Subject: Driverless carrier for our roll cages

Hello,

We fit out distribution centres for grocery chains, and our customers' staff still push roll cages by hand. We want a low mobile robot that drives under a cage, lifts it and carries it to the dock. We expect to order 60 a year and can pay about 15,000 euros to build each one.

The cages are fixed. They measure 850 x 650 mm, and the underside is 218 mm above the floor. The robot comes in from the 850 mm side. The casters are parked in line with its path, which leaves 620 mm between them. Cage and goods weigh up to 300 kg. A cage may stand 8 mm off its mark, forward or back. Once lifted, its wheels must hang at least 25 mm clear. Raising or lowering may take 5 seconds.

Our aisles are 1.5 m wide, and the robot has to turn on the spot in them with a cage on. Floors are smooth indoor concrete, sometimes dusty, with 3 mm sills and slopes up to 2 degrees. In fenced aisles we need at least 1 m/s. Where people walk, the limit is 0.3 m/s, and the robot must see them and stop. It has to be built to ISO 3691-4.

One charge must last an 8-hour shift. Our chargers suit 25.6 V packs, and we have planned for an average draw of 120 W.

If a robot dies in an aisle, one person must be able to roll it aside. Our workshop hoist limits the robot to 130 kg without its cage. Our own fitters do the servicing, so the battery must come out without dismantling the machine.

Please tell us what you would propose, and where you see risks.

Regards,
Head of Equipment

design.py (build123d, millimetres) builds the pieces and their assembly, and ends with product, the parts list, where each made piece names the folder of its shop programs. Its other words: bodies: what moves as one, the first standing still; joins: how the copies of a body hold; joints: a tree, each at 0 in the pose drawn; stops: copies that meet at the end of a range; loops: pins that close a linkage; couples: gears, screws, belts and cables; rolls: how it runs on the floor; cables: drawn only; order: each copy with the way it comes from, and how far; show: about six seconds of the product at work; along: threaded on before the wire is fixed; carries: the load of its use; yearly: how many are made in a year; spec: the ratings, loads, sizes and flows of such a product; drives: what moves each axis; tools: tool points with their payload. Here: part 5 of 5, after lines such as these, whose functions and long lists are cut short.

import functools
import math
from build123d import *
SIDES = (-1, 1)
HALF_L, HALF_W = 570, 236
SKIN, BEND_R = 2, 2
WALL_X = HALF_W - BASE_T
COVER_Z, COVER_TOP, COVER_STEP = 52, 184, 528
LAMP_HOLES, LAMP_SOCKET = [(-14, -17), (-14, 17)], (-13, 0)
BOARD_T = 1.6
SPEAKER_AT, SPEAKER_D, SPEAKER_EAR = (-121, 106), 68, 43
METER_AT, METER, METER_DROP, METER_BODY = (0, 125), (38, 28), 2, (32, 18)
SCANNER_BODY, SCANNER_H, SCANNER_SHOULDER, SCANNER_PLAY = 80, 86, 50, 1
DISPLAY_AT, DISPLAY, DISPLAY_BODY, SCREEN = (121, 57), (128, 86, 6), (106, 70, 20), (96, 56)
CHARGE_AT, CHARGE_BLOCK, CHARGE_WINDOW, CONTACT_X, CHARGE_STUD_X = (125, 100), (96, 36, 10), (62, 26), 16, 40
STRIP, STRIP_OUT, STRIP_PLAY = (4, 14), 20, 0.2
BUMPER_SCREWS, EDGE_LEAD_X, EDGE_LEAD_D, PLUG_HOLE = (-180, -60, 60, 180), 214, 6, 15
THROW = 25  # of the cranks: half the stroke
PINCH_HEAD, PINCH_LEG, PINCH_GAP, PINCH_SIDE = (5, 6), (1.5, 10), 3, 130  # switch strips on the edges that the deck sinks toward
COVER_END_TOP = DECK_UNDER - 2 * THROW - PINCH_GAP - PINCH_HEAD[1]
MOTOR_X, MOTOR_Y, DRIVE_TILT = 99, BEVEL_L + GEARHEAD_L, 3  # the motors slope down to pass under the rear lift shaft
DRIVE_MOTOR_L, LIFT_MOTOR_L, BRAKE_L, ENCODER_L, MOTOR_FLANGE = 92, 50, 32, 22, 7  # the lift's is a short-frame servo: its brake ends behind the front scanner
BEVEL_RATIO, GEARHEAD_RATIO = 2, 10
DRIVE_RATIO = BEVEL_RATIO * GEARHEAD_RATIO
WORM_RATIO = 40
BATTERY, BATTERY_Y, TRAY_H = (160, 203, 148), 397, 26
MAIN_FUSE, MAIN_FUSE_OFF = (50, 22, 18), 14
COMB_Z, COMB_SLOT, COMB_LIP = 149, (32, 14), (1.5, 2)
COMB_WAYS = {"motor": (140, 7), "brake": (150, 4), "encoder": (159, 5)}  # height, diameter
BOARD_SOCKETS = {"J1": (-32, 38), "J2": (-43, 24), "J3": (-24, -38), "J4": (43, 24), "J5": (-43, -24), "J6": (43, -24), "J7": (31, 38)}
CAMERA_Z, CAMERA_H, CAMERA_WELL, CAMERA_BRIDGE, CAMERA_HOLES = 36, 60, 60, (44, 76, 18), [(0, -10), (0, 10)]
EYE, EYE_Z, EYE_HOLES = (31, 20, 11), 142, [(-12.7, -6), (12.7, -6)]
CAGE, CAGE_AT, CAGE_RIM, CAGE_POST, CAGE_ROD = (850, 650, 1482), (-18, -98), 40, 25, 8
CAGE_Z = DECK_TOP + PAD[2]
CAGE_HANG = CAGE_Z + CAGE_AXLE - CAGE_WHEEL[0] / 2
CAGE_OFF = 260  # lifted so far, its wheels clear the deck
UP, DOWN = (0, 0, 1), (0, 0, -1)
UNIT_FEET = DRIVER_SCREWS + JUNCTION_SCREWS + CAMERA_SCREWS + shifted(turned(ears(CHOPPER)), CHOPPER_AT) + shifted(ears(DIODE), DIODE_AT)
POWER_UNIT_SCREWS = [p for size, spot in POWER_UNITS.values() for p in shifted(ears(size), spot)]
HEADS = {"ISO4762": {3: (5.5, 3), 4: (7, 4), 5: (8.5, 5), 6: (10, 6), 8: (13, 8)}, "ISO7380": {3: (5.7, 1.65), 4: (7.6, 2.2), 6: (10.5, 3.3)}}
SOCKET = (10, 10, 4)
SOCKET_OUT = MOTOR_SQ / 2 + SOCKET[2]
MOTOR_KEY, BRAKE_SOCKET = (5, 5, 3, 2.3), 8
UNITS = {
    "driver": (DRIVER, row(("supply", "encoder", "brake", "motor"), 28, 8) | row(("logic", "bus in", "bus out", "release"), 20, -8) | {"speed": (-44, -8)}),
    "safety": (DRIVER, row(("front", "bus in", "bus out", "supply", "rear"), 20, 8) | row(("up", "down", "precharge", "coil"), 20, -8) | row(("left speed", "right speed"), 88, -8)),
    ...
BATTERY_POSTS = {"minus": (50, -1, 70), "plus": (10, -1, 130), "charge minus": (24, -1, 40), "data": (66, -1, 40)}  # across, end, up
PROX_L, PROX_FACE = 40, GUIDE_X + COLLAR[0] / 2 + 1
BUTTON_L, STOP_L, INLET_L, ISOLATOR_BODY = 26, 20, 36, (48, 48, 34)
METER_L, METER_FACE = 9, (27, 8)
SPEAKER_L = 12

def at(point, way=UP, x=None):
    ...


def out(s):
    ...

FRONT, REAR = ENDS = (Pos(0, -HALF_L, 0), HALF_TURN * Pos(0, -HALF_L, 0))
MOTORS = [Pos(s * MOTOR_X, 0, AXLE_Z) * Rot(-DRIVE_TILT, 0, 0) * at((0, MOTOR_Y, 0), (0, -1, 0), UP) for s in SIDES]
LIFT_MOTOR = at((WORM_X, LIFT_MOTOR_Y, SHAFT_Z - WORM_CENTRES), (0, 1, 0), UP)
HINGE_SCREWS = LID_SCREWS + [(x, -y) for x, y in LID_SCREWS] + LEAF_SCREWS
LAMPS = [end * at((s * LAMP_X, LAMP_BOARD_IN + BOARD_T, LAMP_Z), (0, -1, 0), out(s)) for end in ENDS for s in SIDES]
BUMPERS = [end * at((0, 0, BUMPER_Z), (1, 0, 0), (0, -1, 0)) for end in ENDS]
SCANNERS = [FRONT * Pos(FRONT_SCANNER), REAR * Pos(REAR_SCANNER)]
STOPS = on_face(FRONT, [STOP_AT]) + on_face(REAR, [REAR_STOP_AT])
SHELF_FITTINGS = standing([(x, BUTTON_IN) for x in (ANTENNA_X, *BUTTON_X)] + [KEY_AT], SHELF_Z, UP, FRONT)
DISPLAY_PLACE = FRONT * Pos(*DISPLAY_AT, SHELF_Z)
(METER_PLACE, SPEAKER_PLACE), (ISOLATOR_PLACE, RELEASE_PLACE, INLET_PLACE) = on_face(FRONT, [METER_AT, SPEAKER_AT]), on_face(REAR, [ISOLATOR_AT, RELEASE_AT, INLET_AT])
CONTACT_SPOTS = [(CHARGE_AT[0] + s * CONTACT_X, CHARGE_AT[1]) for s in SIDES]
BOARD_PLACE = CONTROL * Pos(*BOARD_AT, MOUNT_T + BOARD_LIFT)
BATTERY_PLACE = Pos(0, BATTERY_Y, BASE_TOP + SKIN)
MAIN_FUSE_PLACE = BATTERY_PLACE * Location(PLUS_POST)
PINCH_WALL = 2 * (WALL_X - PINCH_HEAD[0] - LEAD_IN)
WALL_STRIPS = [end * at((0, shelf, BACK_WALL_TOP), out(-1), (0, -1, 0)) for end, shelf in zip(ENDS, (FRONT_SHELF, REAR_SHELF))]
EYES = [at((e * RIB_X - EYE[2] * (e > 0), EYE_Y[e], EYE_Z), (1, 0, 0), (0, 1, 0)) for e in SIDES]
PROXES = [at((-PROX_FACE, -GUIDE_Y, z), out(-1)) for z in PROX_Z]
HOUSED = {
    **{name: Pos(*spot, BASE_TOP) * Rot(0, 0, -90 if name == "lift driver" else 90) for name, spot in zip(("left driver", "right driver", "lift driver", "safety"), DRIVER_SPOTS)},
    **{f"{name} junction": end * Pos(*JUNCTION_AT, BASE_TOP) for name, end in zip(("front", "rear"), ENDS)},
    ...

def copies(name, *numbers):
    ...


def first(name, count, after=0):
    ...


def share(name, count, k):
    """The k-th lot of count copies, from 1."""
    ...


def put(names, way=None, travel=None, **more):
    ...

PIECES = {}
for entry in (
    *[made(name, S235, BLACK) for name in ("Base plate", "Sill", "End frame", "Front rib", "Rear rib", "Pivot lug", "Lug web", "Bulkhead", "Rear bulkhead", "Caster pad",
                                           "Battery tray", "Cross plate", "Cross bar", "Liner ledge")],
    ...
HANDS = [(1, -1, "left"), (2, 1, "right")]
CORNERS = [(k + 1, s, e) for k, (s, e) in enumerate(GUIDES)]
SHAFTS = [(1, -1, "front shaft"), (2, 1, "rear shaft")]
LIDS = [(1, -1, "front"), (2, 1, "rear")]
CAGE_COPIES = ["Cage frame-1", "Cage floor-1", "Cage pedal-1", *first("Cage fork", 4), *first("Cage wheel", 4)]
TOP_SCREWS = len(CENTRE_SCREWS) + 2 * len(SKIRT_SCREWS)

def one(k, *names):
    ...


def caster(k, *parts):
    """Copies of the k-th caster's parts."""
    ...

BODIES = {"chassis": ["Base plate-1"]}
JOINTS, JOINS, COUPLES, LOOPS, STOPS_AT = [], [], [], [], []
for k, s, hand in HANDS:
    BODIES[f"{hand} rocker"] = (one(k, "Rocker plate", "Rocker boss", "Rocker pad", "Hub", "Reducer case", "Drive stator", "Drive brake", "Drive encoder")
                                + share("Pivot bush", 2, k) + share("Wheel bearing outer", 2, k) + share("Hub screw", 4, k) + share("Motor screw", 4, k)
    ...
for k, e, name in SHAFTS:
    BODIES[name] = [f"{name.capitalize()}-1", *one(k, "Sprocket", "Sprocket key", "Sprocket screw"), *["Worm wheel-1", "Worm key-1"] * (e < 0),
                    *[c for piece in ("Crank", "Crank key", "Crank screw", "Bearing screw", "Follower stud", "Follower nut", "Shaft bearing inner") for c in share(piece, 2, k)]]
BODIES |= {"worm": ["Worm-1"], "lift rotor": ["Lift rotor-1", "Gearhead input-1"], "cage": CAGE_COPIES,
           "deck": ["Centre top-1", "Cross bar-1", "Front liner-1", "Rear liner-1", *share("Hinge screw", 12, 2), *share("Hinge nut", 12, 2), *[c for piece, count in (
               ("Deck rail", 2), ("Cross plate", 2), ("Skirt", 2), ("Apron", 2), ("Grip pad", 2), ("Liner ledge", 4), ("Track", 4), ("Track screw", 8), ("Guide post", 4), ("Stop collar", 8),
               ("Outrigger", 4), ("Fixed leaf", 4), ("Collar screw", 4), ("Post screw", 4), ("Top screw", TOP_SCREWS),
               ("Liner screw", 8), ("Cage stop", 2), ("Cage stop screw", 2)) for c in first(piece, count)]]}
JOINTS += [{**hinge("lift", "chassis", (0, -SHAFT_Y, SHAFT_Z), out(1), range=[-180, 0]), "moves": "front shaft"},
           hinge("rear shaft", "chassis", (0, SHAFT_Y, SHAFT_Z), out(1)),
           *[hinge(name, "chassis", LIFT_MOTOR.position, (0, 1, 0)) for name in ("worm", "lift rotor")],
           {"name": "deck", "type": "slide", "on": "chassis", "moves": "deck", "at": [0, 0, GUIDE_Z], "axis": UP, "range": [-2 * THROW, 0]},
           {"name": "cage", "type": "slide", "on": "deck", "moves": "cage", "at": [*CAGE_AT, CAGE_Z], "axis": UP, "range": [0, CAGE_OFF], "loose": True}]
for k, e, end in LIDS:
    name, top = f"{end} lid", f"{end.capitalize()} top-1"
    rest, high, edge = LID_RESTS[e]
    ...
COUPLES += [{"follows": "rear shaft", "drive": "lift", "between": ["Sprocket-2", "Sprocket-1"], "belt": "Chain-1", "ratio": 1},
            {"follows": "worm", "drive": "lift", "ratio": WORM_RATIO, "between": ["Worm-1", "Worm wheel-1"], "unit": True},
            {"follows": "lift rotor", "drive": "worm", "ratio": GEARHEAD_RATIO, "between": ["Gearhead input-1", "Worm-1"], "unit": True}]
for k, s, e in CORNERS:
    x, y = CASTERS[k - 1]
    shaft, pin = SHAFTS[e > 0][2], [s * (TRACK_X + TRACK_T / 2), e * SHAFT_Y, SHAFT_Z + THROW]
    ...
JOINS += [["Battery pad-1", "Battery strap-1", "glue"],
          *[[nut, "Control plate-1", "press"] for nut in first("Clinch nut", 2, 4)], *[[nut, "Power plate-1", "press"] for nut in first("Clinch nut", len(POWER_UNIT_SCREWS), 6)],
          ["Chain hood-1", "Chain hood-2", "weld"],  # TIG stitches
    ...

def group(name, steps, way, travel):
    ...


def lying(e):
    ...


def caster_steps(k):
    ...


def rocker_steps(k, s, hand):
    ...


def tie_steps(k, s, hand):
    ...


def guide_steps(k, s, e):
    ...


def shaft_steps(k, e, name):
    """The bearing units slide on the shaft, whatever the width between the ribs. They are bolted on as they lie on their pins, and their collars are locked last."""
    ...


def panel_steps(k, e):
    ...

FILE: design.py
def top_steps():
    """The centre top and both lids go on, and come off, as one."""
    steps = [put("Centre top-1"), *[put(one(k, "Fixed leaf", "Lid leaf"), DOWN, 15) for k, _, _ in CORNERS]]
    for k, e, end in LIDS:
        steps += group(f"{end} lid", [put(f"{end.capitalize()} top-1"), put(f"Lid bar-{k}", DOWN, 15), *[put("Window-1", DOWN, 15)] * (e < 0)], UP, 20)
    return group("top", [*steps, put(first("Hinge screw", len(HINGE_SCREWS)), UP, 10), put(first("Hinge nut", len(HINGE_SCREWS)), DOWN, 10)], UP, 70)


ORDER = [
    put("Base plate-1"), put(["Bulkhead-1", "Rear bulkhead-1"], UP, 20),
    put(first("End frame", 2) + first("Harness fence", 2) + ["Battery tray-1"], UP, 20), put(first("Sill", 4), UP, 150),
    put(first("Caster pad", 2), UP, 20), put(first("Front rib", 2) + first("Rear rib", 2) + first("Pivot lug", 2), UP, 150), put(first("Lug web", 4), UP, 150),
    put(first("Base standoff", 8), DOWN, 12), *[put(share("Lamp standoff", 4, k), lying(e), 10) for k, e, _ in SHAFTS], put(first("Buffer", 2), UP, 10),
    put(first("Buffer screw", 2), DOWN, 12),
    *[step for k, s, e in CORNERS for step in (*group(f"lamp {k}", [put(f"Lamp board-{k}"), put(share("Lamp", 5, k), lying(e), 6)], lying(-e), 15),
                                               put(share("Lamp screw", 2, k), lying(-e), 10))],
    *[step for corner in CORNERS for step in guide_steps(*corner)], *caster_steps(1), *caster_steps(2),
    put(first("Proximity switch", 2), out(-1), 20), put(first("Switch nut", 2), out(-1), 30),
    *[step for hand in HANDS for step in rocker_steps(*hand)],
    *[step for hand in HANDS for step in tie_steps(*hand)],  # each goes back on the ribs that it was reamed with
    *group("controls", [put("Control plate-1"), put(first("Board standoff", 4) + first("Clinch nut", 2, 4), DOWN, 10), put(["Control board-1", "Computer-1"], UP, 10),
                        put(first("Board spacer", 4) + first("Unit screw", 2), UP, 10)], UP, 160),
    *group("power", [put("Power plate-1"), put(first("Clinch nut", len(POWER_UNIT_SCREWS), 6), DOWN, 10), put(one(1, "Converter", "Terminal block", "Contactor", "Precharge relay", "Fuse"), UP, 10),
                     put(first("Unit screw", len(POWER_UNIT_SCREWS), 2), UP, 10)], UP, 160),
    put(first("Plate screw", 8), UP, 10), put("Board cover-1", UP, 110), put(first("Board screw", 4), UP, 10),
    *[step for k, e, _ in SHAFTS for step in (put(f"Cage sensor-{k}", out(-e), 10), put(share("Eye screw", 2, k), out(-e), 20))],
    *group("camera", [put("Camera bridge-1"), put("Floor camera-1", DOWN, 80), put(first("Camera screw", 2), UP, 10)], UP, 160),
    put(first("Servo driver", 3) + first("Junction box", 2) + one(1, "Safety controller", "Brake chopper", "Charge diode"), UP, 160), put(first("Foot screw", len(UNIT_FEET)), UP, 10),
    *[step for k, s, _ in HANDS for step in (put(f"Wheel guard-{k}", UP, 160), put(share("Guard screw", 2, k), out(s), 10))],
    put(first("Tray spacer", 3), UP, 10),  # the harness is laid now, and the tray goes over it
    *group("tray", [put("Chain tray-1"), put(first("Tray nut", 4), DOWN, 5)], UP, 120), put(first("Tray screw", 3), UP, 12),
    put("Gear shim-1", UP, 160), *[step for shaft in SHAFTS for step in shaft_steps(*shaft)], put(first("Gear foot screw", 4), DOWN, 20),
    put("Chain-1", in_place="opened"),  # its turnbuckles are set until a straight edge lies on all rollers at half stroke
    *group("hood", [put("Chain hood-1"), put("Chain hood-2", out(1), 30)], UP, 120), put(first("Hood screw", 4), UP, 10),
    put(first("Stop collar", 4, 4), UP, 10),
    *group("deck frame", [put("Cross bar-1"), put(first("Deck rail", 2), DOWN, 50), put(first("Cross plate", 2), UP, 20), put(first("Outrigger", 4), UP, 20),
                          put(first("Liner ledge", 4) + first("Apron", 2), DOWN, 30)], UP, 60),
    put(first("Post screw", 4), UP, 30),  # tightened with the deck down, where the bushes set the posts
    *[step for k, s, _ in HANDS for step in (put(copies("Track", k, k + 2), out(s), 20), put(share("Track screw", 4, k), out(s), 25))],  # tightened with the deck lying on the tracks
    *[step for k, s, _ in HANDS for step in (*group(f"cover {k}", [put(f"Side cover-{k}"), put(share("Clinch nut", 2, k), DOWN, 5), put(copies("Side pinch strip", k, k + 2), UP, 15)], out(s), 40),
                                             put(f"Side rail-{k}", out(s), 20), put(share("Band screw", 6, k), out(s), 15))],
    *[step for k, e, _ in SHAFTS for step in panel_steps(k, e)],
    *group("battery", [put("Battery-1"), put("Main fuse-1", lying(-1), 10), put("Fuse screw-1", lying(-1), 30)], UP, 220),
    *group("strap", [put("Battery strap-1"), put("Battery pad-1", DOWN, 160)], UP, 220), put(first("Strap screw", 4), UP, 10),
    put(["Front liner-1", "Rear liner-1"], UP, 10), put(first("Liner screw", 8), UP, 10),
    put(first("Skirt", 2), UP, 70), *top_steps(), put(first("Top screw", TOP_SCREWS), UP, 10), put(first("Grip pad", 2) + first("Cage stop", 2), UP, 10),
    put(first("Cage stop screw", 2), UP, 35), put(CAGE_COPIES, UP, CAGE_OFF),
]


# Cables

def socket(place, point, way=UP, body="chassis"):
    """Where a lead leaves a part, and which way."""
    spot = place * at(point, way)
    return body, spot.position, spot.z_axis.direction


BACK = (0, 1, 0)
SOCKETS = {f"board {name}": socket(BOARD_PLACE, (*spot, BOARD_T)) for name, spot in BOARD_SOCKETS.items()}

for unit, place in HOUSED.items():
    size, spots = UNITS[unit.split()[-1]]
    SOCKETS |= {f"{unit} {name}": socket(place, (*spot, size[2] + SOCKET[2])) for name, spot in spots.items()}
for axis, place, length, body in (("left", MOTORS[0], DRIVE_MOTOR_L, "left rocker"), ("right", MOTORS[1], DRIVE_MOTOR_L, "right rocker"), ("lift", LIFT_MOTOR, LIFT_MOTOR_L, "chassis")):
    SOCKETS |= {f"{axis} {name}": socket(place, (SOCKET_OUT, 0, z), out(1), body)
                for name, z in (("motor", 12 - length), ("brake", -length - BRAKE_SOCKET))}
    SOCKETS[f"{axis} encoder"] = socket(place, (0, 0, -length - BRAKE_L - ENCODER_L - SOCKET[2]), DOWN, body)
SOCKETS |= {f"rear junction {use}": SOCKETS[f"rear junction {way}"] for use, way in (
    ("feed", "key"), ("release", "free"), ("released", "meter"), ("left release", "display"), ("right release", "button 2"))}
for k, end in enumerate(("front", "rear")):
    SOCKETS |= {f"{end} stop": socket(STOPS[k], (0, -11, 6 - STOP_L), (0, -1, 0)),
                f"{end} scanner": socket(SCANNERS[k], (SCANNER_BODY / 2, 28, 28), out(1)),
                f"{end} edge": socket(BUMPERS[k], (STRIP_OUT, 0, EDGE_LEAD_X), out(-1)),
                f"{end} wall strip": socket(WALL_STRIPS[k], (PINCH_LEG[0], -PINCH_LEG[1], PINCH_WALL / 2 - 1), (0, -1, 0)),
                **{f"{end} side strip {n + 1}": socket(ENDS[k], (s * (WALL_X - SKIN - PINCH_LEG[0]), HALF_L - COVER_STEP + PINCH_SIDE - 5, COVER_END_TOP - PINCH_LEG[1]), DOWN)
                   for n, s in enumerate(SIDES)},
                f"{end} cage sensor": socket(EYES[k], ((1 - 2 * k) * EYE[0] / 2, 0, EYE[2] / 2), out(1 - 2 * k)),
                **{f"{end} lamp {n + 1}": socket(LAMPS[2 * k + n], (*LAMP_SOCKET, 0), DOWN) for n in (0, 1)}}
SOCKETS |= {f"battery {name}": socket(BATTERY_PLACE, (x, e * (BATTERY[1] / 2 + SOCKET[2]), z), lying(e)) for name, (x, e, z) in BATTERY_POSTS.items()}
SOCKETS |= {name: socket(place, (0, 0, -BUTTON_L), DOWN) for name, place in zip(("button 1", "button 2", "button 3", "key"), SHELF_FITTINGS[1:])}
SOCKETS |= {f"contact {name}": socket(REAR, (x, SKIN + CHARGE_BLOCK[2] + 1.6 + HEADS["ISO4762"][6][1], z), BACK) for name, (x, z) in zip(("minus", "plus"), CONTACT_SPOTS)}
SOCKETS |= {f"isolator {name}": socket(ISOLATOR_PLACE, (*spot, 8 - ISOLATOR_BODY[2]), way) for name, spot, way in (
    ("in", (ISOLATOR_BODY[0] / 2, 0), out(1)), ("out", (0, -ISOLATOR_BODY[1] / 2), (0, -1, 0)))}
SOCKETS |= {f"{name} switch": socket(place, (0, 0, PROX_L)) for name, place in zip(("up", "down"), PROXES)}
SOCKETS |= {"main fuse": socket(MAIN_FUSE_PLACE, (MAIN_FUSE_OFF + MAIN_FUSE[0] / 2, 0, MAIN_FUSE[2] / 2), out(1)),
            "release switch in": socket(RELEASE_PLACE, (0, 4, -BUTTON_L), DOWN), "release switch out": socket(RELEASE_PLACE, (0, -8, 4 - BUTTON_L), (0, -1, 0)),
            "rear stop third in": socket(STOPS[1], (6, 0, -STOP_L), DOWN), "rear stop third out": socket(STOPS[1], (-6, 0, -STOP_L), DOWN),
            "charge inlet": socket(INLET_PLACE, (0, -11, 9 - INLET_L), (0, -1, 0)),
            "antenna": socket(SHELF_FITTINGS[0], (0, 0, -12), DOWN),
            "speaker": socket(SPEAKER_PLACE, (0, -SPEAKER_D / 2 + 7, -SKIN - SPEAKER_L + 4), (0, -1, 0)),
            "meter": socket(METER_PLACE, (-METER_BODY[0] / 2, -6.5, 3 - METER_L), out(-1)),
            "display": socket(DISPLAY_PLACE, (-DISPLAY_BODY[0] / 2, 20, 8 - DISPLAY_BODY[2]), out(-1)),
            "camera": socket(Pos(0, 0, CAMERA_Z), (16 + SOCKET[2], 0, 44), out(1))}
COMBED = {f"{hand} {name}": Vector(s * MOTOR_X, SKIN / 2 + COMB_LIP[1], z) for _, s, hand in HANDS for name, (z, _) in COMB_WAYS.items()}
BEND = 3.3  # radius of a bend, in diameters


def wire(d, start, end, moves, colour="black"):
    """A cable laid along the chassis. A move is an axis and where it ends; without a number, in line with the comb or the far socket. Two with a comma make a slant."""
    (first_body, leaves, _), (last_body, arrives, facing) = SOCKETS[start], SOCKETS[end]
    corners, goal = [leaves], COMBED.get(end, arrives)
    for move in moves.split():
        point = list(corners[-1])
        for step in move.split(","):
            axis = "xyz".index(step[0])
            point[axis] = float(step[1:] or list(goal)[axis])
        corners.append(Vector(point))
    if end in COMBED:
        lead = [arrives + facing * (BEND * d + 1)] * (facing.Y > 0.5) + [arrives]
        corners += [Vector(goal.X, lead[0].Y, goal.Z), *lead]
    ways, radius = [(b - a).normalized() for a, b in zip(corners, corners[1:])], BEND * d
    through = [[first_body, leaves, ways[0]]]
    for corner, before, after in zip(corners[1:], ways, ways[1:]):
        if before.dot(after) > 0.99:
            through.append(["chassis", corner, before])
            continue
        half = math.acos(before.dot(after)) / 2
        reach, crown = radius * math.tan(half), corner + (after - before).normalized() * radius * (1 / math.cos(half) - 1)
        through += [["chassis", corner - before * reach, before], ["chassis", crown, (before + after).normalized()], ["chassis", corner + after * reach, after]]
    through.append([last_body, arrives, ways[-1]])
    for point in through[-4:]:
        point[0] = last_body
    return {"d": d, "finish": f"{colour} rubber", "through": [[body, *([round(v, 3) for v in vector] for vector in vectors)] for body, *vectors in through]}


# Supply rails and cable ways
#   Battery, 25.6 V, 84 A at most: 80 A fuse on the plus post - isolator - fuse block's bar - contactor - terminal block, in 10 mm2 silicone cable.
#   Charging, 29 V, 20 A, in 4 mm2: dock contacts or charging socket - ideal diodes - 30 A fuse - isolator - battery. The diodes keep contacts and socket dead,
#     and need no supply but the charger's, so a flat battery charges too.
#   Drives, 25.6 V: terminal block, a 30 A fuse each - left, right and lift driver, in 2 x 2.5 mm2 silicone cable. A motor takes 20 A, and 55 A for 2 s;
#     its driver draws 40 A at most from the rail, which gives the peak torque up to 0.9 m/s. The lift runs only at a standstill.
#     The chopper, on the fourth fuse, burns what a full battery or an open contactor can't take back: 280 J a stop, at up to 900 W.
#   Precharge, 2.6 A: 5 A fuse - relay and resistor - terminal block. The safety controller closes it 0.3 s before the contactor, whose mirror contact it reads in the coil's cable.
#   Brake release, 25.6 V, 0.8 A: 3 A fuse - third contact of the rear stop button - release switch beside it - the wheel drivers' release inputs.
#     The switch takes a key and springs back: the brakes are off only while one who pushes the robot holds it, and fall in when it is let go or the stop is struck.
#     Its second contact opens the stop circuit. With a flat battery, a charger or any 24 V pack on the charging socket feeds it.
#   Controls, 24 V, 4 A: 5 A fuse - converter, which the key turns on and off - computer, control board, safety controller and the drivers' logic and encoders, in 0.75 mm2.
#   Logic, 3.3 V, 0.5 A: U1 on the control board. Camera, 5 V, 0.6 A: the computer's USB port.
# Each servo has three cables from its own driver: motor (4 x 1.5 mm2 silicone), brake (24 V, 0.4 A) and encoder. The drivers hang on the CAN bus from J2, the computer on RS-232 at J7.
# Stop buttons and bumper switches reach the safety controller on two channels, through the junction boxes and the yellow trunks.
#   The drivers ramp at 0.5 m/s2. On a trip they brake at 1 m/s2, 16 Nm a wheel loaded; then the torque is taken off, the brakes fall in and the contactor opens.
#   Only when power or a driver fails do the brakes stop the robot, with 26 Nm a wheel.
# The safety controller reads each wheel's speed twice, from the encoder and from the Hall sensors, through the yellow speed cables, and trips above the limit:
#   0.3 m/s wherever people may be and always in reverse; 0.1 m/s in the creep field and while docking. The key's third position allows full speed ahead, for fenced aisles only.
# The safety scanners are the personnel detection (ISO 3691-4, PL d), and the bumpers back them up. Each takes 24 V, 0.25 A from its yellow trunk.
#   Its two OSSDs go through that trunk to the safety controller's two channels, and trip it as a stop button does.
#   The safety controller picks the protective field on four lines, two of them high. Its length goes by the measured speed, and is more than the robot needs to stop;
#   it covers the robot's width while the down switch is on and the up switch off, and the cage's width in every other case.
# The three pinch strips of each bay are in series in the yellow trunks too. A touch stops the sinking deck (20 mm/s at most) within 1 mm, and raises it again.
# Buttons, key and corner lamps reach J3 and J4 through the grey trunks; scanner data, display, meter and speaker reach the computer through the blue ones.
# The front and rear cage sensors are on J5 and J6.
# The board's JST XH sockets have 2 (J1), 3 (J5 and J6, one pin-out), 4 (J4), 5 (J2), 6 (J7) and 10 ways (J3), so that no lead fits a socket with another pin-out.
# The chain runs in its case, and all that crosses it goes under the tray. The battery's plus leads keep to the other side, tied to the right fence.
# The combs grip the cables that cross to the rockers. Elsewhere the harness is tied to stick-on mounts, with edge trim on the ribs; these are not drawn
CABLES = [
    # Battery
    wire(6, "main fuse", "isolator in", "x88 z y x", "red"),
    wire(6, "isolator out", "fuse in", "z48 x88 z90 y288 x y z", "red"),
    wire(6, "fuse out", "contactor in", "z114 y z", "red"),
    wire(6, "contactor out", "terminals plus", "z114 y z", "red"),
    wire(6, "battery minus", "terminals minus", "y z144 x z"),
    wire(3, "fuse precharge", "precharge in", "z78 x0 y x z", "red"),
    wire(3, "precharge out", "terminals precharge", "z78 x-6 z98 y x z", "red"),
    # Charging
    wire(5, "contact plus", "diode plus", "y z", "red"),
    wire(5, "contact minus", "diode minus", "y z"),
    wire(7, "charge inlet", "diode inlet", "z74 x,y z"),
    wire(5, "diode out", "fuse charge", "z78 y504 x88 y290 x y z", "red"),
    wire(5, "diode return", "battery charge minus", "z84 x-88 y274 z28 x z y"),
    # Brake release
    wire(3, "fuse release", "rear junction feed", "z72 y288 x86 y502 x y z", "red"),
    wire(3, "rear junction release", "rear stop third in", "z80 x,y518 z y", "red"),
    wire(3, "rear stop third out", "release switch in", "y530 z82 x36 x,z y", "red"),
    wire(3, "release switch out", "rear junction released", "z78 x,y z"),
    wire(3, "rear junction left release", "left driver release", "z68 y502 x-86 y292 x-60 y-60 x-122 y-88 z104 x y z", "red"),
    wire(3, "rear junction right release", "right driver release", "z70 x50,y516 z122 x86 y292 x60 z100 y-88 x y z", "red"),
    # Drives
    wire(7, "terminals left", "left driver supply", "z102 y70 z54 y-52 x-80 z118 y-100 x y z"),
    wire(7, "terminals right", "right driver supply", "z120 y-100 x y z"),
    wire(7, "terminals lift", "lift driver supply", "z120 y-40 x138 y x z"),
    wire(7, "terminals chopper", "chopper supply", "z104 y-174 z38 x z86 y z"),
    wire(7, "left driver motor", "left motor", "z112 x y-62 y-20,z y", "orange"),
    wire(4, "left driver brake", "left brake", "z112 y-152 x z y"),
    wire(5, "left driver encoder", "left encoder", "z114 x-212 y-88 x-116 z x,y-50 y", "green"),
    wire(7, "right driver motor", "right motor", "z112 x50 y-48 z58 x z y", "orange"),
    wire(4, "right driver brake", "right brake", "z110 y-88 x z y"),
    wire(5, "right driver encoder", "right encoder", "z118 x z y", "green"),
    wire(7, "lift driver motor", "lift motor", "z118 x152 z166 y x z", "orange"),
    wire(4, "lift driver brake", "lift brake", "z114 x166 y-188 x64 z86 y-430 z122 x,y z"),
    wire(5, "lift driver encoder", "lift encoder", "z116 y-354 x46 y-516,z x y", "green"),
    # 24 V for the controls
    wire(3, "fuse logic", "converter plus", "z74 y x z", "red"),
    wire(3, "terminals logic", "converter minus", "z92 y172 x20 y x z"),
    wire(4, "converter computer", "computer supply", "z102 y x z"),
    wire(4, "converter board", "board J1", "z78 y44 z30 x-42 y-56 x z64 y z"),
    wire(4, "converter safety", "safety supply", "z102 y-180 z66 x-148 z102 y x z"),
    wire(3, "converter left", "left driver logic", "z102 y-74 z42 x-132 y z98 x z"),
    wire(3, "converter right", "right driver logic", "z104 y x z"),
    wire(3, "converter lift", "lift driver logic", "z106 y-88 x176 y x z"),
    wire(3, "converter enable", "front junction spare", "z82 y36 x62 y x z"),
    wire(3, "safety precharge", "precharge coil", "z98 x-166 y-102 x-136 z38 y-74 x-44 y136 z70 x y z"),
    wire(4, "safety coil", "contactor coil", "z126 x-144 y-70 z58 x z108 y z"),
    # Bus and safe torque off
    wire(4, "board J2", "safety bus in", "z58 x-148 y z102 x z", "purple"),
    wire(4, "safety bus out", "left driver bus in", "z108 y-184 x y z", "purple"),
    wire(4, "left driver bus out", "right driver bus in", "z118 y-158 x-78 y-186 z66 x148 z106 x y z", "purple"),
    wire(4, "right driver bus out", "lift driver bus in", "z104 x148 z132 x z", "purple"),
    wire(3, "computer serial", "board J7", "z92 x-2 z50 x y z", "grey"),
    wire(3, "computer battery", "battery data", "z92 x44 y240 z x y", "grey"),
    # Sensors
    wire(4, "computer camera", "camera", "z98 y-42 z52 x52 z y x", "grey"),
    wire(3, "computer antenna", "antenna", "z98 x56 y-404 x32 y-420,z112 x-86,y-504 x,y z"),
    wire(3, "safety up", "up switch", "z x-218 y x", "grey"),
    wire(3, "safety down", "down switch", "z100 x-218 y z x", "grey"),
    wire(3, "left driver speed", "safety left speed", "z122 x-218 z102 x z", "yellow"),
    wire(3, "right driver speed", "safety right speed", "z98 y-206 x146 z62 y-186 x-148 z130 y x z", "yellow"),
    wire(3, "board J6", "rear cage sensor", "z50 x-2 y-70 x z y", "grey"),
    wire(3, "board J5", "front cage sensor", "z64 x-132 z x-110 y-71 x y", "grey"),
    # Trunks to the ends
    wire(5, "board J3", "front junction control", "z58 y-124 x-2 z94 x58 y-470,z84 x,y z", "grey"),
    wire(4, "safety front", "front junction safety", "z102 y-354 z74 x y z", "yellow"),
    wire(4, "computer front", "front junction data", "z108 y-184 z74 x58 y x z", "blue"),
    wire(4, "board J4", "rear junction control", "z64 x-58 y282 x-86 y506 z36 x z68 y z", "grey"),
    wire(4, "safety rear", "rear junction safety", "z108 y-126 x-184 y-88 x-132 y-60 z142 y226 x-86 y378 z90 y506 x-54,z83 x y z", "yellow"),
    wire(4, "computer rear", "rear junction data", "z96 y-56 x56 y288 x86 z68 y504 x y z", "blue"),
    # End panels
    wire(3, "front junction lamp 1", "front lamp 1", "z80 y-532 x-92 z x y"),
    wire(3, "front junction lamp 2", "front lamp 2", "z80 x136 z y-532 x y"),
    wire(3, "front junction edge", "front edge", "z84 x,y-546 z y"),
    wire(5, "front junction scanner", "front scanner", "z92 x70,y z x"),
    wire(3, "front junction stop", "front stop", "z86 y-520 x y z"),
    wire(3, "rear junction lamp 1", "rear lamp 1", "z74 x y532 z y"),
    wire(3, "rear junction lamp 2", "rear lamp 2", "z78 x-136 y532 z x y"),
    wire(3, "rear junction edge", "rear edge", "z64 x-60,y560 x-176 y532 x z y"),
    wire(5, "rear junction scanner", "rear scanner", "z68 y,z74 x-58 z x"),
    wire(3, "rear junction stop", "rear stop", "z82 x,y z"),
    wire(3, "front junction button 1", "button 1", "z86 y-522 x-54 z116 x,y z"),
    wire(3, "front junction button 2", "button 2", "z106 x,y z"),
    wire(3, "front junction button 3", "button 3", "z84 y-514 x z110 y z"),
    wire(3, "front junction key", "key", "z92 x,y z"),
    wire(3, "front junction meter", "meter", "z94 x-44 y-528 z y x"),
    wire(3, "front junction speaker", "speaker", "z x-50 y-532 z58 y x z"),
    wire(3, "front junction display", "display", "z68 x62 z122 x58,z y x"),
    # Pinch strips
    wire(2, "front junction wall", "front wall strip", "z64 y-490 z138 x y z"),
    wire(2, "front junction side 1", "front side strip 1", "z88 x-40 y-446 z144 x y z"),
    wire(2, "front junction side 2", "front side strip 2", "z78 y-446 z144 x y z"),
    wire(2, "rear junction wall", "rear wall strip", "z74 x y z"),
    wire(2, "rear junction side 1", "rear side strip 1", "z62 x176 y524 z118 x y z"),
    wire(2, "rear junction side 2", "rear side strip 2", "z62 x-82 y524 z118 x y z"),
]
PAYLOAD_KG, SPEED_RPM = 300, 3000
TOUCH_DOWN = -math.degrees(math.acos(1 - CAGE_HANG / THROW))
SETTING_DOWN = [{"lift": angle, "cage": round(THROW * (1 - math.cos(math.radians(angle))) - CAGE_HANG + 0.5, 1)} for angle in (TOUCH_DOWN, -125, -145, -163, -180)]

product = {
    "name": "Low underride lifter for roll cages",
    "yearly": 60,
    "pieces": PIECES,
    "bodies": BODIES,
    "joins": JOINS,
    "joints": JOINTS,
    "stops": STOPS_AT,
    "loops": LOOPS,
    "couples": COUPLES,
    "rolls": {"along": [0, -1, 0], "wheels": [[f"{hand} wheel", f"Tread-{k}"] for k, _, hand in HANDS] + [[f"caster {k}", *caster(k, "wheel")] for k, _, _ in CORNERS]},
    # For level floors: loaded, a 5 mm sill takes 28 Nm a wheel at a creep and a tyre friction of 0.48, and is the most that it crosses; 3 mm takes 0.35.
    # With a tall load against the cage stops, the front casters stay down up to 3.3 m/s2: twice what the brakes give.
    # Wheels: 1.27 Nm x 20 at 90%. Lift: 0.64 Nm x 400 at 45%, its peak held to 170 Nm by the driver.
    "drives": [{"joint": f"{hand} wheel", "by": one(k, "Drive stator", "Drive rotor"), "rated": 23, "peak": 60, "speed": 6 * SPEED_RPM / DRIVE_RATIO, "brake": True} for k, _, hand in HANDS]
    + [{"joint": "lift", "by": ["Lift stator-1", "Lift rotor-1"], "rated": 115, "peak": 170, "speed": 6 * SPEED_RPM / WORM_RATIO / GEARHEAD_RATIO, "brake": True}],
    "tools": [{"on": "Centre top-1", "at": [0, CAGE_AT[1], CAGE_Z], "payload_kg": PAYLOAD_KG}],
    "carries": [{"on": first("Grip pad", 2), "newtons": round(9.81 * PAYLOAD_KG)}],
    "cables": CABLES,
    "order": ORDER,
    "show": [{"move": {"roll": 500}, "seconds": 1.6},
             *[{"move": move, "seconds": 0.15 if k else 0.75, "steady": True} for k, move in enumerate(SETTING_DOWN)], {"light": True, "seconds": 0.4},
             *[{"move": move, "seconds": 0.15, "steady": True} for move in SETTING_DOWN[-2::-1]], {"move": {"lift": 0, "cage": 0}, "seconds": 0.75, "steady": True},
             {"move": {"roll": 0}, "seconds": 1.6}],
    "spec": {"grams": 100000, "volts": 25.6, "watts": 120, "run_hours": 8},
}
